We need a plug-in fan module for the back of our blade chassis. Customers can't shut a chassis down to change a fan, so a technician has to see which module has failed, pull it out with one hand and no tools while everything runs, and push in a new one. Figure on 100,000 a year at about $40 factory cost. We're a sheet-metal shop that also moulds plastics. We don't build motors, and final assembly is by hand with ordinary screwdrivers.

The bay is fixed: 86.5 mm wide and 96 mm high inside, all metal. Its roof has two windows to hold the module, 14 mm apart on centres, 3 mm wide, running from 6 to 16 mm behind the bay's mouth. At the back is a floating card socket, 55 mm wide, with 2 x 8 contacts at 3.96 mm for a 1.6 mm card. Its front is 133 mm behind the mouth, its slot bottoms at 141 mm, and the slot is centred 6 mm below the roof. It supplies 12 V, 70 W at most, and a two-wire management bus. The rack door leaves 25 mm in front of the mouth.

Each module has to carry off 500 W with the air warming no more than 15 K, blowing out of the back of the chassis. The blades resist with about 400 Pa at that flow, and room air is 10 to 35 °C. A motor failure mustn't cut the air off completely before someone gets there. Keep the module under 1 kg. People will yank it without releasing it, so it must hold against 150 N; letting it go should take no more than 15 N of thumb. No hole in the air outlet over 4 mm, so fingers and cable ends stay out. The module also has to ground to the bay, because the back of the chassis is part of our radio shielding.

---

**What the brief works out to**

- Air: 500 W / (1.2 kg/m³ x 1,005 J/kg K x 15 K) = 28 l/s, against 400 Pa. At 50 °C, 1.09 kg/m³, it is 30 l/s.
- Pull: 150 N on the handle has to reach the bay's roof through every joint between.
- Air reaching the fan can be at 35 + 15 = 50 °C; 60 W of fan power adds about 2 K.

**Moving the air**

1. **Two 80 mm stages in line.** The bay has room for one 80 mm fan face. I estimate 300 Pa a stage at 28 l/s, so one stage falls short of 400 Pa and two give about 600 Pa; thinner air at 50 °C takes some 9% off, the inlet guard another 35 to 80 Pa, and the outlet grille and the higher flow more. A single stage run some 20% faster could make the pressure, but one dead motor would then stop the air. Four 40 mm fans would fit the same face, but need about 16,000 rpm for the same blade speed, and four motors instead of two. The cost aim rules them out.

2. **The stages turn opposite ways.** The nine-blade intake rotor leaves the air swirling. Four thin struts slanted at 50° let the swirl pass, and a seven-blade rotor of the opposite hand takes it out while adding pressure. Twelve outlet vanes lead the air to the grille. Each stage is 42.5 mm long. The rotors are 75 mm across and run at 8,000 rpm, with at least 0.6 mm at the tips.

3. **Bought motors, moulded air parts.** Frames and impellers are PBT-GF30, which stays stiff in 50 °C air. The motors take about 60 W together, within the 70 W supply.

**Fitting it in the bay**

4. **A steel box, 84 x 93.5 mm.** That leaves 1.25 mm all round for grounding springs. The fan's top is at 81.5 mm and the cover's underside at 92.7 mm. The 11 mm between them holds the latch, leads and board.

5. **0.8 mm sheet.** Body and cover use about 480 cm², or 300 g. Sheet of 1.5 mm would add 260 g and take the 815 g module past 1 kg.

6. **An open-topped body and a cover.** The grille and fan drop in from above. The body's walls step in 0.85 mm under the cover's flanges, so the outside stays flush. Flush screws go into collars formed in the sheet, which saves loose nuts.

7. **The cover runs on to 141 mm.** The body stops at 109 mm. The cover carries the board above the fan's rear end and out to the socket. A notch 58 mm wide clears the 55 mm socket, and the ears beside it reach 0.5 mm past the card's tip. One rear corner has a folded key, 1 mm proud.

**Holding on and letting go**

8. **One sprung leaf with both hooks.** A swinging lever would need a pivot and a separate spring. A leaf of 0.6 mm hard stainless strip is spring, hooks and thumb tongue in one stamping. The hooks stand 3.5 mm above the cover, ramped at the rear so the roof presses them down on the way in, and square at the front.

9. **Wide rails beside the hooks.** The roof catches the hooks about 3.7 mm above the leaf's middle. The rails are 16.6 mm wide in all at their narrowest, so bending is 150 x 3.7 / (16.6 x 0.6² / 6) = 560 MPa, against a yield of about 965. I estimate up to 990 MPa at the edges of the reliefs behind the hooks, just past yield, so the rails must be widened before release, and this is the place to test first.

10. **A fixed handle, 21 mm proud.** It leaves 4 mm to the door. The grip opening is 65 mm long, which suits three fingers. Pull goes from handle to grille, through four M4 screws to the body's rear ears, and through the cover to the latch. If the grille's feet or the ears give, four tabs 0.3 mm in front of the grille catch it.

**Guarding and grounding**

11. **Holes under 4 mm at both ends.** The grille's are 3.6 mm. On a staggered 4.35 x 3.73 mm pitch they leave 10.2 / 16.2 = 63% of the field open. The grille's flanges reach the fan's face and duct the air. The rotors coast for some seconds after the module is pulled, so the inlet has a guard too: a flat 0.8 mm plate under the heads of the fan's screws, with 3.8 mm holes and a notch for the leads. At 30 l/s I estimate that it costs 35 Pa if the air uses all 31 cm² of its holes, and 80 Pa if it keeps to the 20 cm² outside the hub.

12. **Finger strips on both sides and underneath.** They arch 2 mm and, with the module centred in the bay, are squeezed 38% in a 1.25 mm gap. Stainless foil costs less than beryllium copper. A conductive foam gasket closes the seam under the grille.

**Plugging in live**

13. **A board with its own card edge.** This saves a connector and cable. Its circuit is still to be designed, and the model shows the board bare. Each motor gets its own current-limiting switch straight from the card edge, which also limits the inrush. A switch common to both could stop both by its own fault, and a shorted motor could trip it before a fuse opened, as the supply gives only 70 / 12 = 5.8 A. A motor takes 30 / 12 = 2.5 A, so a limit of 2.7 A lets it run and keeps the two to 5.4 A, even when both start at once or one is shorted. The switches must hold that limit within 0.2 A, less the board's own share. The board reports over the bus. A light pipe carries its running or fault light to the front.

**Making the pieces**

- Body and cover: progressive die, last folds on the brake; one thickness and one bend radius; zinc plated.
- Grille: gang-punched and formed; handle bracket spot-welded on, then nickel plated.
- Inlet guard: gang-punched from the body's sheet, left flat; zinc plated.
- Leaf and finger strips: stamped from hard stainless; the leaf's bends have a 2.4 mm radius, four thicknesses.
- Handle and button: moulded PC-ABS, drafted, with the handle cored from behind.
- Frames: two moulds with four slides each, which form the waist between the flanges.
- Impellers: moulded without slides, since the blades don't overlap along the axis; balanced on their motors.
- Light pipe: moulded clear PC. Insulator and hub seals: die-cut film.
- Board: FR4, 1.6 mm, with bevelled gold fingers.
- Bought: motors, gasket, screws, rivets, standoffs.

**Putting it together**

1. Screw a motor into each frame, press and bond on its impeller, balance it and stick on the hub seal. Press the stages together on their dowels.
2. Screw the handle to the grille and its bracket.
3. Clinch the standoffs into the cover, rivet on the leaf and stake the button. Add insulator, light pipe and board.
4. Stick the gasket to the body's floor. Lower the grille in and slide it forward.
5. Lower the fan behind it. Hold the inlet guard against the body's rear ears, with the leads in its notch, and drive four M4 x 90 screws through it from the rear into the grille's feet.
6. Screw the cover down, plug in the leads from the open rear and snap on the finger strips.

**Check against the brief**

- Bay, windows and socket: met on nominal sizes: 84 x 93.5 mm in 86.5 x 96, hooks at 6.5 to 15 mm in windows from 6 to 16, card to 140.5 of 141. The key has only 0.25 mm to the bay's wall and rubs if the module sits off centre; the buyer must give the bay's tolerances before its size is settled.
- Door: met, 21 mm of 25.
- Mass: met, about 815 g of 1,000, without the board's parts.
- Supply: met by rating for the motors, 12 V and 60 W of 70; the board's draw is still to be added.
- 500 W at 15 K against 400 Pa: to be tested with the inlet guard on; the pressure and the guard's loss are estimates.
- Air after a motor failure: to be tested for flow and, once the board's circuit is designed, with one motor shorted.
- 150 N pull: to be tested with the rails widened, at the handle, the latch's reliefs, the grille's feet and the rear ears.
- Thumb force: to be tested; I estimate 9 to 11 N.
- Outlet holes: met, 3.6 mm of 4.
- Grounding and shielding: to be tested. The latch's window, 8.6 x 8 mm, stays open behind the button, and the top has no finger strip; if they leak, both must be closed.
- Tool-free change: met, as only the latch holds the module; one-handed and live, it is to be tested.
- Final assembly: met, steps 4 to 6 need only a cross-head screwdriver.
- Visible fault: to be tested, once the board's circuit is designed.
- 10 to 35 °C room air: to be tested on the running module.
- $40 at 100,000 a year: not costed; prices and assembly times must be worked out. Two motors, stainless fingers, formed threads and the one-piece latch serve it.

One more point stays open. There are no backflow flaps, so a module with both rotors stopped lets air back into the chassis. The buyer must say whether the other modules can make up for that; if not, the outlet needs flaps.

design.py (build123d, millimetres) builds the pieces and their assembly, and ends with product, the parts list, where each made piece names the folder of its shop programs. Its other words: bodies: what moves as one, the first standing still; joins: how the copies of a body hold; joints: a tree, each at 0 in the pose drawn; stops: copies that meet at the end of a range; cables: drawn only; order: each copy with the way it comes from, and how far; show: about six seconds of the product at work; stands: false if it is held, hung or bolted down; mounted: what a wall, door or bench holds; set: formed after fitting; part_of: the larger machine; limbs: a latch, tab or flap that bends as part of its piece; yearly: how many are made in a year; spec: the ratings, loads, sizes and flows of such a product; turn: leaves its place by turning; tools: tool points with their payload. Part 1 of 2:

FILE: design.py
"""Hot-swap fan module for a blade chassis. The handle face (y = 0) is the exhaust; heights count from the body's underside."""

from collections import namedtuple
from math import cos, dist, radians, sin, sqrt, tan

from build123d import *


W, H, D, LENGTH = 84, 93.5, 109, 141
T, R = 0.8, 0.4  # sheet and inside bend radius
X, BEND, ROOF = W / 2, R + T, H - T
WALL, SKIRT, BAND = 81.3, 83.5, 81.5  # top of the plain wall; lower edges of the cover's flanges and front band
STEP, STEP_ANGLE, STEP_Y = 0.85, 30, (7, 106)  # the walls step in behind the cover's flanges
HEM, FLOOR_HEM = 5, 4  # the hems stay open by one thickness
TAB_Z, TAB_X, TAB_Y, TAB_W = (14, 66.5), 37, 6.5, 5
EAR_X, EAR_W, EAR_HOLE = 31.2, 9, 4.5
SCREW_Y, SCREW_Z, COLLAR = (20.5, 99.5), 88, 0.6
SINK_D, SINK_ANGLE, CLEAR = 5.4, 120, 3.4  # countersink and clearance hole for a thin-sheet M3 screw
SINK_H = (SINK_D - CLEAR) / 2 / tan(radians(SINK_ANGLE / 2))
CORNER, LIP, LIP_SLITS = 6, 14, (-37, -28)
NOTCH_X, NOTCH_Y, KEY_OUT, KEY_W = 29, 132.5, 1, 4.3
POSTS, POST_H, POST_D, POST_AF = ((25, 121), (-26.5, 125)), 4, 5.41, 6.4
LAMP_X, LAMP_Z, LAMP_D = -32.7, 87.7, 3.7

# Finger strips: slot-mount, 0.187 in pitch
FINGER, SLIT, FOIL, ARCH, SPAN, CROWN, SPINE = 4.75, 0.5, 0.05, 2, 9.2, 5.6, 1.8
SLOT_W, SLOT_SPAN = 1.8, 10.2  # the legs have room to spread until the arch lies flat
CROWN_R, BARB = 4, 2
SIDE_FINGERS, SIDE_STRIP_Y, SIDE_STRIP_Z = 17, 37, 48.5
FLOOR_FINGERS, FLOOR_STRIP_Y = 15, 24.5

# Fan: two counter-rotating stages, each with the face of a standard fan 80
FAN, FAN_HOLES, FAN_HOLE, FAN_Z = 80, 71.5, 4.3, 41.5
STAGE, FLANGE, BOSS_D, WAIST = 42.5, 4, 7.4, 79
BORE_R, BARREL_R, BELL_R, BELL_H, DRAFT = 38, 39.6, 43, 7, 0.6
HUB_R, HUB_Z, HUB_TOP, TIP_R = 23.2, 11, 40.5, 37.5
VANES, VANE_H, VANE_LEAN = 13, 9, 8  # at the outlet, where the air has no swirl left
STRUTS, STRUT_H, STRUT_T, STRUT_ANGLE = 5, 6, 1.8, 50  # between the rotors, slanted along the swirl
MARK, MARK_D = (36.8, 28.5), 3  # ejector marks beside the corners
DOWEL_D, DOWEL_H, DOWEL_GRIP = 2.4, 2, 0.02  # line the stages up
BALANCE_R, BALANCE_D, BALANCE_ANGLE, GATE_D = 16.6, 2, 25, 1.8
# sections: radius, heights of the trailing and the leading edge; edge and depth: axial thickness at the edges and in the middle
Blades = namedtuple("Blades", "count hand sections camber edge depth")
INTAKE_BLADES = Blades(9, 1, ((20, 13.5, 37), (30, 14, 38), (39, 15, 37)), 2.2, 1.6, 3.2)
EXHAUST_BLADES = Blades(7, -1, ((20, 18, 29), (30, 18, 29.5), (39, 18, 29.5)), 0.7, 1.1, 2.2)  # flat, to meet the first rotor's swirl and undo it
BLADE_SHARE = 0.84  # of the pitch
TUBE_D, SEAT_Z, SEAT_T, MOUNT_R, CUP_D, CUP_TOP = 10, 7, 2, 8.5, 41, 38.5  # the motor's seats
DRIVE_R, DRIVE_D, BOND = 11, 2, 0.1  # the impeller's pegs in the rotor's cup, and its bond line
RIBS, RIB_W, RIB_GRIP = 6, 0.8, 0.05  # crush ribs centre it on the cup
WIRE_D, WIRE_PITCH, WIRE_ANGLE, WIRE_X = 1.3, 1.4, 54, 27.7  # AWG 22
CHANNEL_W, CHANNEL_H, KEEPER_R, KEEPER_T = 4 * WIRE_PITCH + 0.4, 2.5, 30, 1
SEAL_D, SEAL_T = 32, 0.1
STAGE_Y = (D - T - STAGE, D - T - 2 * STAGE)  # outlet faces of the intake and the exhaust stage

# Grille and gasket
GRILLE_T, GRILLE_X, GRILLE_Y, GRILLE_Z = 0.6, 39.3, 6.8, (3.1, BAND)
GRILLE_BACK = STAGE_Y[1]  # its flanges lie on the fan's face and duct the air
FOOT_Y, FOOT_DROP, FOOT_COLLAR = 13.5, 1.4, 0.9  # four feet take the fan's screws; the lower two dip to clear their collars
HOLE_D, HOLE_PITCH, ROW_PITCH, COLUMNS, ROWS = 3.6, 4.35, 3.73, 18, 22
GASKET, GASKET_Y = (75, 9, 3.2), 4.5

# Inlet guard, of the body's sheet: behind the rear ears, under the heads of the fan's screws
GUARD, GUARD_HOLE, GUARD_PITCH, GUARD_ROW, GUARD_COLUMNS, GUARD_ROWS = 79, 3.8, 4.6, 3.98, 16, 19
GUARD_NOTCH = (23.8, 31.2, 36.5)  # for the leads: its two sides, and its floor above the fan's middle

# Handle
HANDLE_W, HANDLE_L, HANDLE_Y, HANDLE_Z, GRIP, LEG = 14.4, 79.6, -21, 41, 7, 7.2
HEEL_Z, OPENING = HANDLE_Z - HANDLE_L / 2, HANDLE_L - 2 * LEG
UPPER_SCREWS = [(x, HANDLE_Z + (HANDLE_L - LEG) / 2) for x in (-3, 3)]
LOWER_SCREW_Y, LOWER_SCREW_SUNK = -12, 0.5
BRACKET_W, BRACKET_T, BRACKET_Z, BRACKET_COLLAR = 8, 1.5, GRILLE_Z[0] + GRILLE_T, 1.3
RELIEF_Y, RELIEF_Z = -0.5, 2.55  # the lower leg steps up over the floor's hem and the gasket

# Latch
LEAF_T, LEAF_R, LEAF_W, TONGUE_W = 0.6, 2.4, 14, 8  # the hooks are as thin as the leaf's strip
RIVET_X, RIVET_Y = 6.3, 44.5
RAIL_X, BAR_Y, HEEL_RELIEF = 19.5, 1.4, 3  # a rail outside each hook, the bar that joins them to the tongue, and a round relief behind each hook
ROOT_Y, RAMP, DROP, TONGUE_Y, TONGUE_L, TONGUE_ANGLE, LATCH_ANGLE = 39, 8, 1.1, -0.5, 5.5, 15, 8
HOOK_X, HOOK_Y, HOOK_L, HOOK_H = 7.3, 6.5, 8.5, 3.5
BUTTON_W = 14.4
STAKE_Y, STAKE_D = -3.2, 2
BUTTON = ((0.2, 3), (-4.5, 1.9), (-8.5, 1.25), (-9.1, -1.4), (-1.1, -1.9))  # side outline, about the tongue
ROOT_Z = ROOF - LEAF_T / 2
SILL = ROOT_Z - (DROP + LEAF_T / 2) / cos(radians(LATCH_ANGLE)) - ROOT_Y * tan(radians(LATCH_ANGLE))

# Board: card edge of 2 x 8 fingers at 3.96 (0.156 in)
BOARD_T, BOARD_X, BOARD_Y, BOARD_Z = 1.6, 36.5, (96, 132), H - POST_H
WASHER_T = 0.4
CARD_W, CARD_END, CARD_PITCH, CARD_FINGERS, BEVEL, BEVEL_ANGLE = 34.8, LENGTH - 0.5, 3.96, 8, 1.1, 20
HEADER_X, HEADER_Y, HEADER_PITCH = (WIRE_X, 12.5), 110.5, 2  # their mouths lie behind the fan
NOSE, PEG_Y, PEG_D, FILM_T, FILM_Y = 0.4, 103, 2.1, 0.25, STAGE_Y[0]

FAN_CORNERS = [(x * FAN_HOLES / 2, y * FAN_HOLES / 2) for x in (-1, 1) for y in (-1, 1)]
FAN_SCREWS = [(x, FAN_Z + z) for x, z in FAN_CORNERS]
SLOPE = tan(radians(DRAFT))
CUT = Mode.SUBTRACT
WAY = {"x": (1, 0, 0), "y": (0, 1, 0), "z": (0, 0, 1)}


def across(axis, at):
    """The sketch plane square to an axis: y, z across x; x, z across y; x, y across z."""
    return {"x": Plane.YZ.offset(at), "y": Plane.XZ.offset(-at), "z": Plane.XY.offset(at)}[axis]


def fold(axis, start, end, path, t=T, r=R):
    """Adds folded sheet, given by the corners of its middle line, from start to end along an axis."""
    path, here = [Vector(p) for p in path], Vector(path[0])
    with BuildSketch(across(axis, start)) as section:
        with BuildLine():
            for before, corner, after, inside in zip(path, path[1:], path[2:], r if isinstance(r, list) else [r] * len(path)):
                way_in, way_out = (corner - before).normalized(), (after - corner).normalized()
                setback = (inside + t / 2) * tan(radians(way_in.get_angle(way_out)) / 2)
                if here != corner - way_in * setback:
                    Line(here, corner - way_in * setback)
                here = TangentArc(corner - way_in * setback, corner + way_out * setback, tangent=way_in) @ 1
            Line(here, path[-1])
        trace(line_width=t)
    extrude(section.sketch, end - start, dir=WAY[axis])


def pads(axis, start, end, places, w, h, r=0, mode=Mode.ADD):
    """Adds or cuts rectangles of w x h, with corners of r, from start to end along an axis."""
    with BuildSketch(across(axis, start)) as section:
        with Locations(*places):
            RectangleRounded(w, h, r) if r else Rectangle(w, h)
    extrude(section.sketch, end - start, dir=WAY[axis], mode=mode)


def rounds(axis, start, end, places, d, mode=CUT):
    """Cuts or adds circles from start to end along an axis."""
    with Locations(across(axis, (start + end) / 2)), Locations(*places):
        Cylinder(d / 2, abs(end - start), mode=mode)


def prism(axis, start, end, corners, mode=Mode.ADD):
    """Adds or cuts a polygon from start to end along an axis; a third number rounds its corner."""
    with BuildSketch(across(axis, start)) as section:
        Polygon(*[c[:2] for c in corners], align=None)
        for u, v, r in (c for c in corners if len(c) == 3):
            fillet(section.vertices().sort_by_distance((u, v))[0], r)
    extrude(section.sketch, end - start, dir=WAY[axis], mode=mode)


def turned(profile, mode=Mode.ADD):
    """Adds or cuts a profile of (radius, height) turned about z."""
    with BuildSketch(Plane.XZ) as section:
        Polygon(*profile, align=None)
    revolve(section.sketch, Axis.Z, mode=mode)


def countersinks(places):
    """Cuts a shallow countersink under each place."""
    with Locations(*places):
        Cone(CLEAR / 2, SINK_D / 2, SINK_H, align=(Align.CENTER, Align.CENTER, Align.MAX), mode=CUT)


def symmetric(half):
    return [*half, *[(-u, *rest) for u, *rest in reversed(half)]]


def finger_places(count):
    return [(k - (count - 1) / 2) * FINGER for k in range(count)]


def finger_slots(count, y, middle=0):
    return [(y + s * SLOT_SPAN / 2, middle + u) for u in finger_places(count)[::2] for s in (-1, 1)]


SIDE_SLOTS = finger_slots(SIDE_FINGERS, SIDE_STRIP_Y, SIDE_STRIP_Z)
SIDE_SCREWS = [Pos(s * X, y, SCREW_Z) * Rot(0, s * 90, 0) for s in (-1, 1) for y in SCREW_Y]
RIVETS = [Pos(x, RIVET_Y, H) for x in (-RIVET_X, RIVET_X)]
TONGUE = Pos(0, TONGUE_Y, ROOT_Z - DROP) * Rot(TONGUE_ANGLE, 0, 0)
MOUNT = [(MOUNT_R * cos(radians(a)), MOUNT_R * sin(radians(a))) for a in (0, 120, 240)]


def make_body():
    side, back, hem = X - T / 2, D - T / 2, 2 * R + T
    knee, inner = WALL + 0.5, X - T - STEP
    with BuildPart() as body:
        fold("y", BEND, D - BEND, [(0, T / 2), (side, T / 2), (side, WALL)])
        for y0, y1 in ((STEP_Y[0], SIDE_STRIP_Y - 7), (SIDE_STRIP_Y + 7, STEP_Y[1])):
            fold("y", y0, y1, [(side, WALL), (side, knee), (side - STEP, knee + STEP / tan(radians(STEP_ANGLE))), (side - STEP, ROOF - R)])
        # hemmed front edges, with tabs that stand just clear of the grille and catch it under an overload
        fold("x", 0, GRILLE_X, [(HEM, T / 2), (T / 2, T / 2), (T / 2, T / 2 + hem), (FLOOR_HEM, T / 2 + hem)])
        fold("z", 3, WALL, [(side, HEM), (side, T / 2), (side - hem, T / 2), (side - hem, HEM)])
        for z in TAB_Z:
            fold("z", z - TAB_W / 2, z + TAB_W / 2, [(side - hem, HEM), (side - hem, TAB_Y - T / 2), (TAB_X + 1, TAB_Y - T / 2)])
            prism("y", TAB_Y - T, TAB_Y, [(TAB_X + 1.5, z - TAB_W / 2), (TAB_X + 1.5, z + TAB_W / 2), (TAB_X, z + TAB_W / 2, 1), (TAB_X, z - TAB_W / 2, 1)])
        # rear ears: the seat of a fan 80
        low, high = FAN_Z - FAN_HOLES / 2, FAN_Z + FAN_HOLES / 2
        fold("x", EAR_X, EAR_X + EAR_W, [(D - 5, T / 2), (back, T / 2), (back, low)])
        fold("z", WALL - EAR_W, WALL, [(side, D - 5), (side, back), (FAN_HOLES / 2, back)])
        pads("y", D - T, D, [(EAR_X + EAR_W / 2, low + 1), (EAR_X + EAR_W / 2, WALL - EAR_W / 2)], EAR_W, EAR_W, 1)
        rounds("y", D - T, D, [(FAN_HOLES / 2, low), (FAN_HOLES / 2, high)], EAR_HOLE)
        # tapped collars, low enough to let the fan pass
        rounds("x", inner - COLLAR, inner, [(y, SCREW_Z) for y in SCREW_Y], 3 + T, Mode.ADD)
        rounds("x", inner - COLLAR, X, [(y, SCREW_Z) for y in SCREW_Y], 3)
        pads("x", X - T, X, SIDE_SLOTS[:-2], SLOT_W, FINGER, 0.4, CUT)
        mirror(about=Plane.YZ)
        pads("z", 0, T, [(x, y) for y, x in finger_slots(FLOOR_FINGERS, FLOOR_STRIP_Y)], FINGER, SLOT_W, 0.4, CUT)
    return body.part


def make_cover():
    side, top, flat, key = X - T / 2, H - T / 2, X - BEND, X + KEY_OUT - T / 2
    hook_out = HOOK_X + LEAF_R - sqrt(LEAF_R**2 - (LEAF_R - DROP) ** 2)  # this edge of the slot stops the leaf's return
    with BuildPart() as cover:
        prism("z", ROOF, H, symmetric([(flat, BEND), (flat, LENGTH), (NOTCH_X, LENGTH, 2), (NOTCH_X, NOTCH_Y, 2)]))
        for s, end in ((1, LENGTH), (-1, NOTCH_Y - 1)):
            fold("y", CORNER + 0.5, end, [(s * (X - 3), top), (s * side, top), (s * side, SKIRT + 3)])
            prism("x", s * X, s * (X - T), [(CORNER + 0.5, SKIRT + 3), (CORNER + 0.5, SKIRT), (end, SKIRT, 1.5), (end, SKIRT + 3)])
            fold("z", BAND + BEND + 0.2, H - BEND - 0.2, [(s * (X - 3), T / 2), (s * side, T / 2), (s * side, CORNER)])
        fold("y", NOTCH_Y + 0.5, LENGTH, [(3 - X, top), (-key, top), (-key, top - 2 * R - T), (KEY_W - X - KEY_OUT, top - 2 * R - T)])
        # front band, and the lip that holds the grille down
        fold("x", -flat, flat, [(3, top), (T / 2, top), (T / 2, BAND + BEND)])
        fold("x", -GRILLE_X, GRILLE_X, [(T / 2, BAND + 3), (T / 2, BAND + T / 2), (LIP, BAND + T / 2)])
        pads("y", 0, 2 * BEND, [(x, BAND) for x in LIP_SLITS], 1, 2 * BEND + 1, 0.4, CUT)
        pads("y", 0, BEND + 0.5, [(0, SILL + 5)], TONGUE_W + 0.6, 10, 0.4, CUT)  # window for the tongue
        rounds("y", 0, T, [(LAMP_X, LAMP_Z)], LAMP_D + 0.2)
        pads("z", ROOF, H, [(s * (hook_out - 0.7), HOOK_Y + HOOK_L / 2 - 0.4) for s in (-1, 1)], 1.4, HOOK_L + 1.8, 0.4, CUT)
        pads("x", -X, X, [(y, z - 1) for y, z in SIDE_SLOTS[-2:]], SLOT_W, FINGER + 2, 0.4, CUT)
        rounds("x", -X, X, [(y, SCREW_Z) for y in SCREW_Y], CLEAR)
        rounds("z", ROOF, H, [(-RIVET_X, RIVET_Y), (RIVET_X, RIVET_Y)], CLEAR)
        countersinks(SIDE_SCREWS + RIVETS)
        rounds("z", ROOF, H, POSTS, POST_D)
    return cover.part


def grille_holes():
    """Staggered holes, x and z; the outermost run round the bends. The handle's legs stand on plain lands."""
    middle = sum(GRILLE_Z) / 2
    holes = [((i - (COLUMNS - 1) / 2 + (0.25 if j % 2 == 0 else -0.25)) * HOLE_PITCH, middle + (j - (ROWS - 1) / 2) * ROW_PITCH) for i in range(COLUMNS) for j in range(ROWS)]

    def plain(x, z):
        corner = abs(x) > GRILLE_X - 2 and abs(z - middle) > middle - GRILLE_Z[0] - 2
        foot = abs(x) < HANDLE_W / 2 and abs(z - HANDLE_Z) > OPENING / 2 + 0.5
        return corner or foot or any(dist((x, z), screw) < 5.4 for screw in UPPER_SCREWS)

    return [hole for hole in holes if not plain(*hole)]


def grille_tray():
    t, zone, (low, high) = GRILLE_T, GRILLE_T + R, GRILLE_Z
    face, back, floor, roof = GRILLE_Y + t / 2, GRILLE_BACK - t / 2, low + t / 2, high - t / 2
    lower, upper, foot = FAN_Z - FAN_HOLES / 2, FAN_Z + FAN_HOLES / 2, GRILLE_X - zone - EAR_X
    root, knee = Vector(GRILLE_X - t / 2, face), Vector(X - T - t / 2 + 0.1, back)
    with BuildPart() as tray:
        fold("x", 0, GRILLE_X - zone, [(FOOT_Y, floor), (face, floor), (face, roof), (FOOT_Y, roof)], t)
        pads("y", FOOT_Y, GRILLE_BACK, [((EAR_X - 1) / 2, z) for z in (floor, roof)], EAR_X - 1, t)
        fold("x", EAR_X, EAR_X + foot, [(FOOT_Y, floor), (FOOT_Y + 1, floor), (back, floor - FOOT_DROP), (back, lower)], t)
        fold("x", EAR_X, EAR_X + foot, [(FOOT_Y, roof), (back, roof), (back, upper)], t)
        pads("y", GRILLE_BACK - t, GRILLE_BACK, [(EAR_X + 4.3, lower + 0.4), (EAR_X + 4.3, upper - 0.5)], 8.6, 6.4, 1)
        # the side flanges spring against the walls, and their lips shut the gap beside the fan
        fold("z", low + zone, high - zone, [(0, face), root, root + (knee - root) * 0.9], t)
        fold("z", lower + 5, upper - 5, [(root + knee) / 2, knee, (BORE_R, back)], t)
        mirror(about=Plane.YZ)
        rounds("y", GRILLE_BACK - t - FOOT_COLLAR, GRILLE_BACK, FAN_SCREWS, 4 + t, Mode.ADD)
        rounds("y", GRILLE_BACK - t - FOOT_COLLAR, GRILLE_BACK, FAN_SCREWS, 4)
        rounds("y", GRILLE_Y, GRILLE_Y + t, UPPER_SCREWS, 3.1)
        pads("y", GRILLE_Y, GRILLE_Y + zone + 1, [(0, BRACKET_Z + BRACKET_T + BRACKET_COLLAR + 0.3 - 3)], BRACKET_W + 0.4, 6, 0.3, CUT)
    return tray.part


def make_grille():
    zone, holes = GRILLE_T + R, grille_holes()
    side, low, high = GRILLE_X - zone, GRILLE_Z[0] + zone, GRILLE_Z[1] - zone
    flange = GRILLE_Y + zone - radians(90) * (R + GRILLE_T / 2)  # where the face's edge would lie on an unbent flange
    with BuildPart() as grille:
        add(grille_tray())
        rounds("z", low - zone, low, [(x, flange + low - z) for x, z in holes if z < low], HOLE_D)
        rounds("z", high, high + zone, [(x, flange + z - high) for x, z in holes if z > high], HOLE_D)
        for s in (-1, 1):
            rounds("x", s * side, s * X, [(flange + s * x - side, z) for x, z in holes if s * x > side - 1], HOLE_D)
        rounds("y", GRILLE_Y, GRILLE_Y + GRILLE_T, holes, HOLE_D)
    return grille.part


def make_guard():
    """A flat plate, holed where the inlet is open; a second notch lets it go on either way round."""
    half, (inner, outer, floor) = GUARD / 2, GUARD_NOTCH
    low, high, notch = FAN_Z - half, FAN_Z + half, FAN_Z + floor
    holes = [((i - (GUARD_COLUMNS - 1) / 2 + (0.25 if j % 2 == 0 else -0.25)) * GUARD_PITCH, FAN_Z + (j - (GUARD_ROWS - 1) / 2) * GUARD_ROW) for i in range(GUARD_COLUMNS) for j in range(GUARD_ROWS)]
    with BuildPart() as guard:
        prism("y", D, D + T, symmetric([(half, low, 2), (half, high, 2), (outer, high, 1), (outer, notch, 1), (inner, notch, 1), (inner, high, 1)]))
        rounds("y", D, D + T, [hole for hole in holes if dist(hole, (0, FAN_Z)) < BELL_R - GUARD_HOLE / 2], GUARD_HOLE)
        rounds("y", D, D + T, FAN_SCREWS, EAR_HOLE)
    return guard.part


def handle_block():
    """The handle's outside, before the grip is opened."""
    with BuildPart() as block:
        with BuildSketch(across("y", GRILLE_Y)):
            with Locations((0, HANDLE_Z)):
                Rectangle(HANDLE_W, HANDLE_L)
        extrude(amount=GRILLE_Y - HANDLE_Y, taper=DRAFT)
        fillet(block.edges().group_by(Axis.Y)[0].filter_by(Axis.X), 5)
        foot = block.edges().group_by(Axis.Y)[-1]
        fillet([e for e in block.edges() - foot if abs(e.center().X) > 1], 1)
    return block.part


def make_handle():
    low, high, lean = HANDLE_Z - OPENING / 2, HANDLE_Z + OPENING / 2, (GRILLE_Y - HANDLE_Y - GRIP) * SLOPE
    with BuildPart() as handle:
        add(handle_block())
        prism("x", -HANDLE_W, HANDLE_W, [(GRILLE_Y, low), (GRILLE_Y, high), (HANDLE_Y + GRIP, high - lean, 3), (HANDLE_Y + GRIP, low + lean, 3)], CUT)
        prism("x", -HANDLE_W, HANDLE_W, [(RELIEF_Y, 0), (RELIEF_Y, RELIEF_Z), (GRILLE_Y, RELIEF_Z), (GRILLE_Y, 0)], CUT)
        with BuildSketch(across("y", HANDLE_Y + GRIP + 3)):  # the bar is cored from behind
            with Locations((0, HANDLE_Z)), GridLocations(0, 16.3, 1, 4):
                RectangleRounded(HANDLE_W - 6.4, 15, 1)
        extrude(amount=GRIP + 3 - 2.8, taper=1, mode=CUT)
        with BuildSketch(across("y", GRILLE_Y)):  # pocket for the bracket
            with Locations((0, BRACKET_Z + 1.75)):
                Rectangle(BRACKET_W + 1.4, 3.9)
        extrude(amount=GRILLE_Y - HANDLE_Y - 3.5, taper=DRAFT, mode=CUT)
        with BuildSketch(across("y", GRILLE_Y)):
            with Locations(*UPPER_SCREWS):
                Circle(1.2)
        extrude(amount=GRILLE_Y - HANDLE_Y - 3.5, taper=DRAFT, mode=CUT)
        rounds("z", HEEL_Z, BRACKET_Z + 0.5, [(0, LOWER_SCREW_Y)], CLEAR)
        rounds("z", HEEL_Z, HEEL_Z + LOWER_SCREW_SUNK, [(0, LOWER_SCREW_Y)], SINK_D)
        countersinks([LOWER_SCREW])
    return handle.part

def make_bracket():
    """A flat tee: its head is spot-welded on the grille's lower flange, its stem takes the handle's lower screw."""
    shoulder, stem, top = GRILLE_Y + GRILLE_T + R + 0.2, BRACKET_W / 2, BRACKET_T + BRACKET_COLLAR
    with BuildPart() as bracket:
        prism("z", 0, BRACKET_T, symmetric([(stem, LOWER_SCREW_Y - 4.5, 2), (stem, shoulder), (stem + 6, shoulder, 1), (stem + 6, shoulder + 8, 1)]))
        rounds("z", BRACKET_T, top, [(0, LOWER_SCREW_Y)], 3 + BRACKET_T, Mode.ADD)
        rounds("z", 0, top, [(0, LOWER_SCREW_Y)], 3)
    return bracket.part

def make_leaf():
    """The hooks fold up out of a window, so that the leaf is widest where a pull on the latched module bends it most."""
    low, tongue, rail = ROOT_Z - DROP, radians(TONGUE_ANGLE), HOOK_X + LEAF_R
    tip, end, heel, pad = TONGUE_Y - TONGUE_L * cos(tongue), RIVET_Y + 10, HOOK_Y + HOOK_L, RIVET_X + 5
    with BuildPart() as leaf:
        fold("x", -RAIL_X - 1, RAIL_X + 1, [(end, ROOT_Z), (ROOT_Y, ROOT_Z), (ROOT_Y - RAMP, low), (TONGUE_Y, low), (tip, low - TONGUE_L * sin(tongue))], LEAF_T, LEAF_R)
        outline = [(TONGUE_W / 2 - 0.6, tip - 0.1), (TONGUE_W / 2, tip + 1), (TONGUE_W / 2, BAR_Y, 0.6), (RAIL_X, BAR_Y, 4), (RAIL_X, heel + 6, 3), (LEAF_W / 2, ROOT_Y - RAMP - 1),
                   (LEAF_W / 2, ROOT_Y + 0.8, 2), (pad, ROOT_Y + 0.8, 1.5), (pad, end, 1.5)]
        prism("z", SILL, H, symmetric(outline), Mode.INTERSECT)
        pads("z", SILL, H, [(0, HOOK_Y + HOOK_L / 2)], 2 * rail, HOOK_L + 2, 0.8, CUT)
        pads("z", SILL, H, [(0, heel + HEEL_RELIEF / 2)], 2 * rail + HEEL_RELIEF, HEEL_RELIEF, 1.4, CUT)
        for s in (-1, 1):
            fold("y", HOOK_Y, heel, [(s * (HOOK_X - LEAF_T / 2), H + HOOK_H), (s * (HOOK_X - LEAF_T / 2), low), (s * (rail + 1), low)], LEAF_T, LEAF_R)
        prism("x", -HOOK_X, HOOK_X, [(HOOK_Y + 0.6, H + HOOK_H), (heel, H + HOOK_H), (heel, H - 0.6)], CUT)  # the ramps start inside the cover
        with Locations(TONGUE * Pos(0, STAKE_Y)):
            Cylinder(STAKE_D / 2, 2 * LEAF_T, mode=CUT)
        rounds("z", SILL, H, [(-RIVET_X, RIVET_Y), (RIVET_X, RIVET_Y)], CLEAR)
    return leaf.part


def button_blank():
    half, length = BUTTON_W / 2, 10
    with BuildPart() as button:
        with BuildSketch(Plane.YZ):
            with BuildLine():
                ThreePointArc(*BUTTON[:3])
                Polyline(*BUTTON[2:], BUTTON[0])
            make_face()
        extrude(amount=half, both=True)
        prism("z", -5, 5, symmetric([(half, 1), (half - (length + 1) * SLOPE, -length)]), Mode.INTERSECT)
        fillet(button.edges() - button.faces().sort_by(Axis.Y)[-1].edges(), 0.4)
        # three staggered ribs steady the tongue
        slot, rib, side = LEAF_T / 2 + 0.35, LEAF_T / 2 - 0.04, TONGUE_W / 2 - 0.04
        prism("y", -TONGUE_L - 0.1, 1, symmetric([(1.8, slot), (2.2, rib), (3.2, rib), (3.6, slot), (side, slot), (side, -slot), (1, -slot), (0.6, -rib)]), CUT)
    return button.part


def make_button():
    """A hot pin stakes its underside into the tongue's hole"""
    with BuildPart() as button:
        add(button_blank())
        rounds("z", -1, LEAF_T / 2, [(0, STAKE_Y)], STAKE_D, Mode.ADD)
        rounds("z", -2, -1, [(0, STAKE_Y)], STAKE_D - 0.2)
    return button.part


def finger_strip(count):
    """The wide crown springs back from lying flat."""
    half, barb = count * FINGER / 2 - SLIT / 2, -T - FOIL / 2
    knee, shoulder = Vector(SPAN / 2, -0.1), Vector(CROWN / 2, ARCH - FOIL / 2)
    slope = (knee - shoulder).normalized()
    with BuildPart() as strip:
        fold("x", -half, half, symmetric([(SPAN / 2 - BARB, barb), (SPAN / 2, barb), (knee.X, knee.Y), (shoulder.X, shoulder.Y)]), FOIL, [0.2, 0.2, CROWN_R, CROWN_R, 0.2, 0.2])
        slits = [(u + FINGER / 2, s * (SPINE + SPAN) / 2) for u in finger_places(count)[:-1] for s in (-1, 1)]
        pads("z", -2, ARCH, slits, SLIT, SPAN, 0.2, CUT)
        end = knee - slope * 0.2  # every second finger has no leg, and ends on the wall
        with Locations(*[Plane((u, s * end.X, end.Y), x_dir=(1, 0, 0), z_dir=(0, s * slope.X, slope.Y)) for u in finger_places(count)[1::2] for s in (-1, 1)]):
            Box(FINGER, 4, 2, align=(Align.CENTER, Align.CENTER, Align.MIN), mode=CUT)
        pads("z", -2, 0, [(u, 0) for u in finger_places(count)[1::2]], FINGER, SPAN, mode=CUT)
    return strip.part


def make_side_strip():
    return finger_strip(SIDE_FINGERS)


def make_floor_strip():
    return finger_strip(FLOOR_FINGERS)


def make_pipe():
    """Along y from the band to the LEDs; its foot is clamped between cover and board, with a peg pressed into the board."""
    end, seat, top = BOARD_Y[0] - 0.3, BOARD_Z - LAMP_Z, ROOF - FILM_T - LAMP_Z
    with BuildPart() as pipe:
        rounds("y", -NOSE, end, [(0, 0)], LAMP_D, Mode.ADD)
        fillet(pipe.edges().sort_by(Axis.Y)[0], 0.3)
        prism("x", -1.2, 1.2, [(end - 5, 1), (end - 3, top), (PEG_Y + 2, top), (PEG_Y + 2, seat), (end, seat), (end, 1)])
        prism("z", -1.2, 0.6, symmetric([(1.2, end - 15), (2.8, end)]))  # gathers the light of both LEDs
        rounds("z", seat - BOARD_T, seat, [(0, PEG_Y)], PEG_D + 0.08, Mode.ADD)
    return pipe.part


def board_outline():
    return symmetric([(BOARD_X, BOARD_Y[0], 1.5), (BOARD_X, BOARD_Y[1], 1.5), (CARD_W / 2, BOARD_Y[1], 1), (CARD_W / 2, CARD_END, 2)])


def make_board():
    """Parts side up; it hangs in the module turned over about y."""
    rise = BEVEL * tan(radians(BEVEL_ANGLE))
    with BuildPart() as board:
        prism("z", 0, BOARD_T, board_outline())
        rounds("z", 0, BOARD_T, [(-x, y) for x, y in POSTS], 3.2)
        rounds("z", 0, BOARD_T, [(-LAMP_X, PEG_Y)], PEG_D)
        for z, s in ((0, 1), (BOARD_T, -1)):
            prism("x", -CARD_W, CARD_W, [(CARD_END - BEVEL, z), (CARD_END, z), (CARD_END, z + s * rise)], CUT)
    return board.part


def make_film():
    """Insulator between board and cover; its flap shuts the way back over the fan"""
    level, edge = ROOF - FILM_T / 2, FAN_Z + FAN / 2 + 0.4
    with BuildPart() as film:
        fold("x", -FAN / 2, FAN / 2, [(BOARD_Y[1], level), (FILM_Y, level), (FILM_Y, edge)], FILM_T, 0.5)
        pads("y", FILM_Y - 1, FILM_Y + 1, [(LAMP_X, edge)], LAMP_D + 0.6, 2 * (LAMP_Z - edge) + LAMP_D + 0.6, 2, CUT)
        rounds("z", ROOF - FILM_T, ROOF, POSTS, 7)
    return film.part


def frame_waist():
    """What the mould's four slides take out between the flanges."""
    reach, mouth, hole, flank, half = FAN, STAGE - FLANGE, FAN_HOLES / 2, BOSS_D / 2, radians(47)
    with BuildPart() as barrel:
        turned([(0, 0), (BARREL_R, 0), (BARREL_R, STAGE - BELL_H - 1), (BELL_R + 0.5, mouth + 0.5), (BELL_R + 0.5, STAGE), (0, STAGE)])
        pads("z", 0, STAGE, [(0, 0)], WAIST, WAIST, mode=Mode.INTERSECT)
        with BuildSketch(Plane.XY.offset(STAGE)):  # pillars bear the screws' clamp from flange to flange, each pointed toward the barrel
            with PolarLocations(0, 4), Locations(Pos(hole, hole) * Rot(0, 0, 225)):
                Circle(BOSS_D / 2)
                Polygon((0, 0), flank * Vector(cos(half), -sin(half)), (flank / cos(half), 0), flank * Vector(cos(half), sin(half)), align=None)
        extrude(amount=-STAGE)
    with BuildPart() as waist:
        lean = reach * SLOPE
        for axis in "xy":
            prism(axis, -reach, reach, [(0, FLANGE), (reach, FLANGE - lean), (reach, mouth + lean), (0, mouth), (-reach, mouth + lean), (-reach, FLANGE - lean)])
        add(barrel.part, mode=CUT)
    return waist.part


def keeper_window():
    """The mould's core comes through the strut here, to form the back of the leads' keeper."""
    return Rot(0, 0, -WIRE_ANGLE) * Pos(KEEPER_R, 0, KEEPER_T) * Box(3, CHANNEL_W, FLANGE, align=(Align.CENTER, Align.CENTER, Align.MIN), mode=Mode.PRIVATE)


STRUT_TURNS = [Rot(0, 0, k * 360 / STRUTS - WIRE_ANGLE) for k in range(1, STRUTS)]
STRUT_X, STRUT_Y = (HUB_R - 2.3, BORE_R + 0.4), STRUT_H / 2 * tan(radians(STRUT_ANGLE))
DOWELS = [(s * MARK[0], s * MARK[1]) for s in (-1, 1)]


def strut_shadows():
    """The room under the slanted struts, which the mould's cavity fills."""
    with BuildPart() as shadow:
        prism("x", *STRUT_X, [(-STRUT_Y - 0.4, -1), (-STRUT_Y, STRUT_H - 0.4), (STRUT_Y - 0.5, 0.2), (STRUT_Y - 0.5, -1)])
    return [turn * shadow.part for turn in STRUT_TURNS]


def frame():
    """What the frames of both stages share: outlet face at z = 0, inlet bell at the top."""
    dish, lean, well, under = HUB_R - 1.2, VANE_H * SLOPE, MOUNT_R + 4, SEAT_Z - SEAT_T
    with BuildPart() as throat:
        turned([(0, 0), (BORE_R, 0), (BORE_R + (STAGE - BELL_H) * SLOPE, STAGE - BELL_H), (BELL_R, STAGE), (0, STAGE)])
        with BuildSketch(Plane.XY.offset(STAGE)):
            Rectangle(2 * BORE_R + 1.2, 2 * BORE_R + 1.2)
        extrude(amount=-STAGE, taper=DRAFT, mode=Mode.INTERSECT)
    with BuildPart() as shell:
        for z, way in ((STAGE / 2, 1), (STAGE / 2, -1)):
            with BuildSketch(Plane.XY.offset(z)):
                RectangleRounded(FAN + 0.3, FAN + 0.3, 4)
            extrude(amount=way * STAGE / 2, taper=DRAFT)
        add(frame_waist(), mode=CUT)
        add(throat.part, mode=CUT)
        # motor dish with its raised seat, and the wide strut that carries the leads
        turned([(0, under), (well, under), (well + lean, 0), (dish, 0), (dish - lean, VANE_H), (dish - 1.5, VANE_H), (dish - 1.5 - lean, SEAT_T), (well + SEAT_T + lean, SEAT_T), (well + SEAT_T, SEAT_Z), (0, SEAT_Z)])
        rounds("z", under, SEAT_Z, [(0, 0)], TUBE_D + 0.2)
        rounds("z", under, SEAT_Z, MOUNT, CLEAR)
        with BuildSketch():
            with PolarLocations(dish - 1.2, 1, -WIRE_ANGLE):
                Rectangle(BORE_R - dish + 2, CHANNEL_W + 2.6, align=(Align.MIN, Align.CENTER))
        extrude(amount=CHANNEL_H + 1.4, taper=DRAFT)
        with BuildSketch():
            with PolarLocations(SEAL_D / 2 + 0.3, 1, -WIRE_ANGLE):
                Rectangle(FAN / 2, CHANNEL_W, align=(Align.MIN, Align.CENTER))
        extrude(amount=CHANNEL_H, mode=CUT)
        add(keeper_window(), mode=CUT)
        with BuildSketch():  # a keeper holds the leads in their channel, clear of the next impeller
            with PolarLocations(KEEPER_R, 1, -WIRE_ANGLE), Locations((0, WIRE_PITCH / 2 + 0.2)):
                Rectangle(3, CHANNEL_W - WIRE_PITCH + 0.2)
        extrude(amount=KEEPER_T)
        for z, way in ((0, 1), (STAGE, -1)):
            with BuildSketch(Plane.XY.offset(z)):
                with Locations((WIRE_X, -FAN / 2)):
                    Rectangle(CHANNEL_W + 0.2, 6)
            extrude(amount=way * FLANGE, taper=DRAFT, mode=CUT)
        with BuildSketch(Plane.XY.offset(STAGE / 2)) as holes, Locations(*FAN_CORNERS):
            Circle(FAN_HOLE / 2)
        extrude(holes.sketch, STAGE / 2, both=True, taper=-DRAFT, mode=CUT)
        rounds("z", STAGE - 0.2, STAGE, [(a * x, b * y) for x, y in (MARK, MARK[::-1]) for a in (-1, 1) for b in (-1, 1)], MARK_D)
        rounds("z", 0, 2 * SEAL_T, [(0, 0)], SEAL_D + 0.8)
    return shell.part


def make_intake_frame():
    dish, lean, nose = HUB_R - 1.2, VANE_H * SLOPE, (STRUT_T - 0.8 * sin(radians(STRUT_ANGLE))) / cos(radians(STRUT_ANGLE))
    with BuildPart() as strut:
        half = [(-STRUT_Y, STRUT_H - 0.8), (-STRUT_Y, STRUT_H), (nose - STRUT_Y, STRUT_H)]
        prism("x", *STRUT_X, [*half, *[(-y, STRUT_H - z) for y, z in half]])
    with BuildPart() as lands:  # under each strut the draft of dish and bore runs the other way
        turned([(dish - 2 * lean, 0), (BORE_R + 2 * lean, 0), (BORE_R + lean, VANE_H), (dish - lean, VANE_H)])
    cuts, struts = [lands.part & shadow for shadow in strut_shadows()], [turn * strut.part for turn in STRUT_TURNS]
    with BuildPart() as intake:
        add(frame())
        add(cuts, mode=CUT)
        add(struts)
        rounds("z", 0, DOWEL_H + 0.5, DOWELS, DOWEL_D)
    return intake.part


def make_exhaust_frame():
    root = HUB_R - 2.2
    with BuildPart() as dowels:  # hexagons, whose corners crush in the intake frame's round holes
        with BuildSketch(Plane.XY.offset(STAGE - 1)), Locations(*DOWELS):
            RegularPolygon(DOWEL_D / 2 + DOWEL_GRIP, 6)
        extrude(amount=DOWEL_H + 1)
        chamfer(dowels.edges().group_by(Axis.Z)[-1], 0.3)
    with BuildPart() as exhaust:
        add(frame())
        with BuildSketch():
            with PolarLocations(root, VANES - 1, 360 / VANES - WIRE_ANGLE, 360 - 360 / VANES):
                Rectangle(BORE_R + 0.8 - root, 1.4, rotation=VANE_LEAN, align=(Align.MIN, Align.CENTER))
        extrude(amount=VANE_H, taper=1.5)
        add(dowels.part)
    return exhaust.part


def blade_lines(blades):
    """For each section of a blade along +x: its radius, and trailing edge, middle and leading edge of its camber line as (y, z)."""
    half = blades.hand * tan(radians(180 / blades.count * BLADE_SHARE))
    return [(r, [(-r * half, low), (0, (low + high) / 2 + blades.camber), (r * half, high)]) for r, low, high in blades.sections]


def blade_shadow(blades):
    """The room under a blade's camber line, which the mould's core fills."""
    with BuildPart() as shadow:
        for r, (trailing, middle, leading) in blade_lines(blades):
            a, b = (Vector(middle) + (Vector(end) - Vector(middle)) * 1.04 for end in (trailing, leading))
            with BuildSketch(across("x", r)):
                with BuildLine():
                    Spline(a, middle, b)
                    Polyline(b, (b.X + 0.4 * blades.hand, HUB_Z - 1), (a.X, HUB_Z - 1), a)
                make_face()
        loft()
    return shadow.part


def impeller(blades):
    lean, seat = 2 * (HUB_TOP - HUB_Z) * SLOPE, CUP_D / 2 + BOND
    with BuildPart() as blade:
        for r, line in blade_lines(blades):
            upper, lower = ([(y, z + s * depth / 2) for (y, z), depth in zip(line, (blades.edge, blades.depth, blades.edge))] for s in (1, -1))
            with BuildSketch(across("x", r)):
                with BuildLine():
                    Spline(*upper)
                    Line(upper[2], lower[2])
                    Spline(*lower[::-1])
                    Line(lower[0], upper[0])
                make_face()
        loft()
        rounds("z", 0, STAGE, [(0, 0)], 2 * TIP_R, Mode.INTERSECT)
    with BuildPart() as land:  # under each blade the hub's draft runs the other way
        turned([(0, HUB_Z), (HUB_R + 0.1, HUB_Z), (HUB_R + 0.1 + lean, HUB_TOP), (0, HUB_TOP)])
        add(blade_shadow(blades), mode=Mode.INTERSECT)
    with BuildPart() as rib:
        crest = CUP_D / 2 - RIB_GRIP
        prism("y", -RIB_W / 2, RIB_W / 2, [(crest, CUP_TOP), (crest + (CUP_TOP - HUB_Z - 3) * SLOPE, HUB_Z + 3), (seat + 0.6, HUB_Z + 1), (seat + 0.6, CUP_TOP)])
    with BuildPart() as wheel:
        turned([(0, HUB_Z), (HUB_R, HUB_Z), (HUB_R - lean, HUB_TOP), (0, HUB_TOP)])
        fillet(wheel.edges().sort_by(Axis.Z)[-1], 1.4)
        with PolarLocations(0, blades.count):
            add(blade.part + land.part)
        turned([(0, HUB_Z), (seat + (CUP_TOP - HUB_Z) * SLOPE, HUB_Z), (seat, CUP_TOP), (0, CUP_TOP)], CUT)  # tapered like the rotor's cup
        with PolarLocations(0, RIBS):
            add(rib.part)
        with Locations((0, 0, CUP_TOP)), PolarLocations(DRIVE_R, 3):
            Cylinder(DRIVE_D / 2, 3)
        with PolarLocations(BALANCE_R, 4, BALANCE_ANGLE):  # pockets for balancing putty
            Cylinder(BALANCE_D / 2, 2 * STAGE, mode=CUT)
        with BuildSketch(Plane.XY.offset(HUB_TOP)), PolarLocations(BALANCE_R, 1, BALANCE_ANGLE - 45):  # the balancer's zero mark
            SlotOverall(3.2, 1.4)
        extrude(amount=-0.2, mode=CUT)
        turned([(GATE_D / 2, HUB_TOP), (GATE_D / 2, HUB_TOP - 0.3), (GATE_D / 2 + 0.8, HUB_TOP - 0.3), (GATE_D / 2 + 1, HUB_TOP)], CUT)
    return wheel.part


def make_intake_impeller():
    return impeller(INTAKE_BLADES)


def make_exhaust_impeller():
    return impeller(EXHAUST_BLADES)


def make_seal():
    """The plain disc that shuts the motor's seat."""
    with BuildPart() as seal:
        rounds("z", SEAL_T, 2 * SEAL_T, [(0, 0)], SEAL_D, Mode.ADD)
    return seal.part


# Bought parts
def make_gasket():
    """A stock profile of plated fabric wrapped round foam, as thick as it is before the grille squeezes it to 2.3."""
    with BuildPart() as gasket:
        pads("x", -GASKET[0] / 2, GASKET[0] / 2, [(GASKET[1] / 2, GASKET[2] / 2)], *GASKET[1:], 0.6)
    return gasket.part


def make_stator():
    """Bearing tube, base with three tapped holes, driver board and wound core."""
    tube = TUBE_D / 2
    with BuildPart() as stator:
        turned([(2.03, 0.5), (tube, 0.5), (tube, SEAT_Z), (19, SEAT_Z), (19, SEAT_Z + 1.2), (12, SEAT_Z + 1.2), (12, 13), (15.5, 13), (15.5, 33), (tube, 33), (tube, CUP_TOP - 2), (2.03, CUP_TOP - 2)])
        rounds("z", SEAT_Z, SEAT_Z + 5, MOUNT, 3)
    return stator.part


def make_rotor():
    """Cup with its drive holes and magnet ring, and shaft."""
    with BuildPart() as rotor:
        turned([(0, 2), (2, 2), (2, CUP_TOP - 1.9), (16, CUP_TOP - 1.9), (16, 12), (CUP_D / 2 + (CUP_TOP - 12) * SLOPE, 12), (CUP_D / 2, CUP_TOP), (0, CUP_TOP)])
        with Locations((0, 0, CUP_TOP)), PolarLocations(DRIVE_R, 3):
            Cylinder(DRIVE_D / 2 + 0.15, 4, mode=CUT)
    return rotor.part


def screw(d, length, head, recess):
    """A cross-recessed screw from the profile of its head."""
    with BuildPart() as part:
        top = head[-1][1]
        turned([(0, -length), (d / 2 - 0.3, -length), (d / 2, 0.3 - length), *head, (0, top)])
        for axis in "xy":
            prism(axis, -0.35, 0.35, symmetric([(recess / 2, top), (0.4, top - recess / 2)]), CUT)
    return part.part


def pan_screw(d, length, across_head, high):
    return screw(d, length, [(d / 2, 0), (across_head / 2, 0), (across_head / 2, 0.45 * high), (0.42 * across_head, 0.8 * high), (0.29 * across_head, high)], d)


def make_flush_screw():
    return screw(3, 4, [(1.5, -SINK_H - 0.1), (CLEAR / 2, -SINK_H), (SINK_D / 2, 0)], 2.8)


def make_fan_screw():
    return screw(4, 90, [(2, 0), (3.3, 0), (3.3, 0.6), (3, 0.9)], 3.4)


def make_board_screw():
    """A pan screw with its captive toothed washer, pressed flat."""
    with BuildPart() as sems:
        add(pan_screw(3, 5, 5.6, 2.4))
        rounds("z", -WASHER_T, 0, [(0, 0)], 5, Mode.ADD)
        with Locations((0, 0, -WASHER_T / 2)), PolarLocations(2.7, 8):
            Box(1.1, 1.3, WASHER_T)
    return sems.part


def make_rivet():
    """A flush tubular rivet, as set."""
    grip = T + LEAF_T
    with BuildPart() as rivet:
        turned([(1.1, 0), (SINK_D / 2, 0), (CLEAR / 2, -SINK_H), (CLEAR / 2, -grip), (2.5, -grip), (2.5, -grip - 0.4), (2.2, -grip - 0.7), (1.1, -grip - 0.7)])
    return rivet.part


def make_standoff():
    """Its head is pressed flush into the sheet, which flows into a groove under it; only the head's face is drawn"""
    with BuildPart() as standoff:
        with BuildSketch():
            RegularPolygon(POST_AF / 2, 6, major_radius=False)
        extrude(amount=0.05)
        rounds("z", -POST_H, 0, [(0, 0)], POST_D, Mode.ADD)
        rounds("z", -POST_H, 1, [(0, 0)], 3)
    return standoff.part


HOME = Pos(0, 0, ARCH)
REARWARD = Rot(-90, 0, 0)
STAGES = [HOME * Pos(0, y, FAN_Z) * REARWARD for y in STAGE_Y]
LOWER_SCREW = Pos(0, LOWER_SCREW_Y, HEEL_Z + LOWER_SCREW_SUNK) * Rot(180, 0, 0)
ROTORS = [STAGES[0] * Rot(0, 0, 3), STAGES[1]]

if __name__ == "__main__":
    stator, rotor, seal, side_strip = make_stator(), make_rotor(), make_seal(), make_side_strip()
    flush_screw, fan_screw, board_screw, rivet, standoff = make_flush_screw(), make_fan_screw(), make_board_screw(), make_rivet(), make_standoff()
    motor_screw, handle_screw = pan_screw(3, 5, 5.6, 2.4), pan_screw(2.9, 9.5, 5.5, 2.4)
    assembly = Compound(children=[
        HOME * make_body(),  # Body-1
        HOME * make_cover(),  # Cover-1
        HOME * make_grille(),  # Grille-1
        HOME * Pos(0, GASKET_Y, T) * make_gasket(),  # Gasket-1
        HOME * make_handle(),  # Handle-1
        HOME * Pos(0, 0, BRACKET_Z) * make_bracket(),  # Handle bracket-1
        HOME * make_leaf(),  # Latch leaf-1
        HOME * TONGUE * make_button(),  # Thumb button-1
        *[HOME * Pos(s * X, SIDE_STRIP_Y, SIDE_STRIP_Z) * Rot(0, s * 90, 0) * side_strip for s in (-1, 1)],  # Side finger strip
        HOME * Pos(0, FLOOR_STRIP_Y, 0) * Rot(180, 0, 0) * make_floor_strip(),  # Floor finger strip-1
        HOME * Pos(LAMP_X, 0, LAMP_Z) * make_pipe(),  # Light pipe-1
        HOME * Pos(0, 0, BOARD_Z) * Rot(0, 180, 0) * make_board(),  # Board-1
        HOME * make_film(),  # Insulator-1
        HOME * make_guard(),  # Inlet guard-1
        STAGES[0] * make_intake_frame(),  # Intake fan frame-1
        STAGES[1] * make_exhaust_frame(),  # Exhaust fan frame-1
        ROTORS[0] * make_intake_impeller(),  # Intake impeller-1
        ROTORS[1] * make_exhaust_impeller(),  # Exhaust impeller-1
        STAGES[0] * stator,  # Intake motor stator-1
        STAGES[1] * stator,  # Exhaust motor stator-1
        ROTORS[0] * rotor,  # Intake motor rotor-1
        ROTORS[1] * rotor,  # Exhaust motor rotor-1
        *[stage * Pos(x, y, SEAT_Z - SEAT_T) * Rot(180, 0, 0) * motor_screw for stage in STAGES for x, y in MOUNT],  # Motor screw
        *[stage * seal for stage in STAGES],  # Hub seal
        *[STAGES[0] * Pos(x, y, STAGE + 2 * T) * fan_screw for x, y in FAN_CORNERS],  # Fan screw
        *[HOME * place * flush_screw for place in [*SIDE_SCREWS, LOWER_SCREW]],  # Flush screw
        *[HOME * Pos(x, GRILLE_Y + GRILLE_T, z) * REARWARD * handle_screw for x, z in UPPER_SCREWS],  # Handle screw
        *[HOME * place * rivet for place in RIVETS],  # Rivet
        *[HOME * Pos(x, y, H) * standoff for x, y in POSTS],  # Standoff
        *[HOME * Pos(x, y, BOARD_Z - BOARD_T - WASHER_T) * Rot(180, 0, 0) * board_screw for x, y in POSTS],  # Board screw
    ])


def copies(name, count, first=1):
    return [f"{name}-{k}" for k in range(first, first + count)]


def made(folder, material, finish, **more):
    return {"folder": folder, "material": material, "finish": finish, **more}


def thread(male, d, pitch, start, end):
    return [{"male": male, "d": d, "pitch": pitch, "from": [0, 0, start], "to": [0, 0, end]}]


def put(names, way=None, travel=20):
    return {"put": [names] if isinstance(names, str) else names, **({"from": way, "travel": travel} if way else {})}


def lead(stage, k):
    """One motor lead: along the strut, back through the flanges' notches, and up into its header; the plug is left out"""
    off, out = (k - 1.5) * WIRE_PITCH, Vector(cos(radians(WIRE_ANGLE)), 0, sin(radians(WIRE_ANGLE)))
    hub = Vector(0, STAGE_Y[stage], FAN_Z + ARCH) + Vector(out.Z, 0, -out.X) * off
    x, z, pin = WIRE_X + off, FAN_Z + ARCH + FAN / 2 - 0.8 - 1.4 * stage, HEADER_X[stage] + (k - 1.5) * HEADER_PITCH
    board, rear, front = BOARD_Z + ARCH - BOARD_T - WIRE_D / 2, Vector(0, 1, 0), Vector(0, -1, 0)
    points = [(hub + out * 18 + rear * SEAT_Z, front), (hub + out * 18 + rear * 3.2, front), (hub + out * 19.6 + rear * 1.8, out), (hub + out * 44 + rear * 1.8, out),
              ((x, STAGE_Y[stage] + 4, z), rear), ((x, D - 0.5, z), rear), (((x + pin) / 2, HEADER_Y + 4 + 1.4 * stage, (z + board) / 2), Vector(pin - x, 0, board - z).normalized()),
              ((pin, HEADER_Y + 1, board), front), ((pin, HEADER_Y - 6, board), front)]
    return [["frame", list(p), list(way)] for p, way in points]


UP, DOWN, FRONT, REAR, LEFT, RIGHT = [0, 0, 1], [0, 0, -1], [0, -1, 0], [0, 1, 0], [-1, 0, 0], [1, 0, 0]
MOTOR = "fan motor 12 V 30 W, {} seen from the cup, PWM and tachometer, 8000 rpm, for a fan 80 stage of 100 CFM 300 Pa"
MOTORS = {"Intake": MOTOR.format("counter-clockwise"), "Exhaust": MOTOR.format("clockwise")}
MOTOR_THREADS = [{"male": False, "d": 3, "pitch": 0.5, "from": [x, y, SEAT_Z], "to": [x, y, SEAT_Z + 5]} for x, y in MOUNT]
product = {
    "name": "Blade chassis hot-swap fan module",
    "yearly": 100000,
    "pieces": {
        "Body": made("body", "steel DC01", "zinc steel", threads=[{"male": False, "d": 3, "pitch": 0.5, "from": [s * (X - STEP), y, SCREW_Z], "to": [s * (X - STEP - T - COLLAR), y, SCREW_Z]} for s in (-1, 1) for y in SCREW_Y]),
        "Cover": made("cover", "steel DC01", "zinc steel"),
        "Grille": made("grille", "steel DC01", "nickel", threads=[{"male": False, "d": 4, "pitch": 0.7, "from": [x, GRILLE_BACK, z], "to": [x, GRILLE_BACK - GRILLE_T - FOOT_COLLAR, z]} for x, z in FAN_SCREWS]),
        "Gasket": {"bought": "EMI gasket 9 x 3.2 x 75, nickel-copper fabric over foam, conductive adhesive", "material": "foam", "finish": "#8d857a fabric", "grams": 0.4},
        "Handle": made("handle", "PC-ABS V0", "#35606f plastic"),
        "Handle bracket": made("bracket", "steel DC01", "nickel", threads=[{"male": False, "d": 3, "pitch": 0.5, "from": [0, LOWER_SCREW_Y, 0], "to": [0, LOWER_SCREW_Y, BRACKET_T + BRACKET_COLLAR]}]),
        "Latch leaf": made("leaf", "stainless spring steel 301", "stainless steel"),
        "Thumb button": made("button", "PC-ABS V0", "#35606f plastic", set=True),
        "Side finger strip": made("side_strip", "stainless spring steel 301", "stainless steel", flexible=True),
        "Floor finger strip": made("floor_strip", "stainless spring steel 301", "stainless steel", flexible=True),
        "Light pipe": made("pipe", "PC", "clear"),
        "Board": made("board", "FR4", "green"),
        "Insulator": made("film", "PC V0", "black plastic"),
        "Inlet guard": made("guard", "steel DC01", "zinc steel"),
        "Intake fan frame": made("intake_frame", "PBT-GF30 V0", "black plastic"),
        "Exhaust fan frame": made("exhaust_frame", "PBT-GF30 V0", "black plastic"),
        "Intake impeller": made("intake_impeller", "PBT-GF30 V0", "black plastic"),
        "Exhaust impeller": made("exhaust_impeller", "PBT-GF30 V0", "black plastic"),
        "Hub seal": made("seal", "PET", "white plastic"),
        **{f"{stage} motor stator": {"bought": motor, "material": "steel", "finish": "copper", "grams": 75, "threads": MOTOR_THREADS} for stage, motor in MOTORS.items()},
        **{f"{stage} motor rotor": {"bought": motor, "material": "steel", "finish": "blackened steel", "grams": 55} for stage, motor in MOTORS.items()},
        "Motor screw": {"bought": "ISO7045 M3x5"},  # all machine screws have a nylon locking patch
        "Fan screw": {"bought": "wafer head screw M4 x 90", "material": "steel", "finish": "nickel", "threads": thread(True, 4, 0.7, -70, -90)},
        "Flush screw": {"bought": "thin-sheet countersunk screw M3 x 4, 120 degree head 5.4 x 0.7", "material": "steel", "finish": "zinc steel", "threads": thread(True, 3, 0.5, -SINK_H - 0.1, -4)},
        "Handle screw": {"bought": "TAPPING 2.9x9.5"},
        "Rivet": {"bought": "countersunk tubular rivet 3.2 x 4", "material": "steel", "finish": "zinc steel", "set": True},
        "Standoff": {"bought": "thin-sheet self-clinching standoff M3 x 4, hexagon head, type TSO-6M3 for sheet from 0.63", "material": "steel", "finish": "zinc steel", "threads": thread(False, 3, 0.5, 0, -POST_H)},
        "Board screw": {"bought": "pan head screw M3 x 5 with captive toothed washer", "material": "steel", "finish": "zinc steel", "threads": thread(True, 3, 0.5, -WASHER_T, -5)},
    },
    "bodies": {"frame": ["Body-1"], **{f"{stage.lower()} rotor": [f"{stage} motor rotor-1", f"{stage} impeller-1"] for stage in MOTORS}},
    "joins": [
        *[[f"{stage} impeller-1", f"{stage} motor rotor-1", how] for stage in MOTORS for how in ("press", "glue")],  # pressed on its ribs against the shaft's end, bonded between them
        *[[f"Hub seal-{k}", f"{stage} fan frame-1", "glue"] for k, stage in enumerate(MOTORS, 1)],
        ["Intake fan frame-1", "Exhaust fan frame-1", "press"], ["Light pipe-1", "Board-1", "press"],
        ["Handle bracket-1", "Grille-1", "weld"],  # two spot welds
        *[[f"Standoff-{k}", "Cover-1", "press"] for k in (1, 2)],  # clinched
        *[[f"Rivet-{k}", "Latch leaf-1", "stake"] for k in (1, 2)],
        *[[strip, "Body-1", "snap"] for strip in (*copies("Side finger strip", 2), "Floor finger strip-1")],
        ["Thumb button-1", "Latch leaf-1", "stake"], ["Gasket-1", "Body-1", "glue"], ["Insulator-1", "Cover-1", "glue"],
    ],
    "joints": [{"name": name, "type": "hinge", "on": "frame", "moves": f"{name} rotor", "at": [0, y + STAGE / 2, FAN_Z + ARCH], "axis": axis} for name, y, axis in zip(("intake", "exhaust"), STAGE_Y, (REAR, FRONT))],
    # the leaf bends along its length, so that the hooks sink 4.1 and the button lands on the handle as the tongue meets the sill
    "limbs": [{"name": "latch", "of": "Latch leaf-1", "box": [[-RAIL_X - 1, -10, SKIRT], [RAIL_X + 1, ROOT_Y, H + HOOK_H + 1]], "at": [0, ROOT_Y, ROOT_Z], "axis": RIGHT, "range": [0, LATCH_ANGLE], "with": ["Thumb button-1"]}],
    "stops": [{"joint": "latch", "at": LATCH_ANGLE, "between": ["latch", "Cover-1"]}],
    "cables": [{"d": WIRE_D, "finish": f"{colour} plastic", "through": lead(stage, k)} for stage in (0, 1) for k, colour in enumerate(("red", "black", "green", "yellow"))],
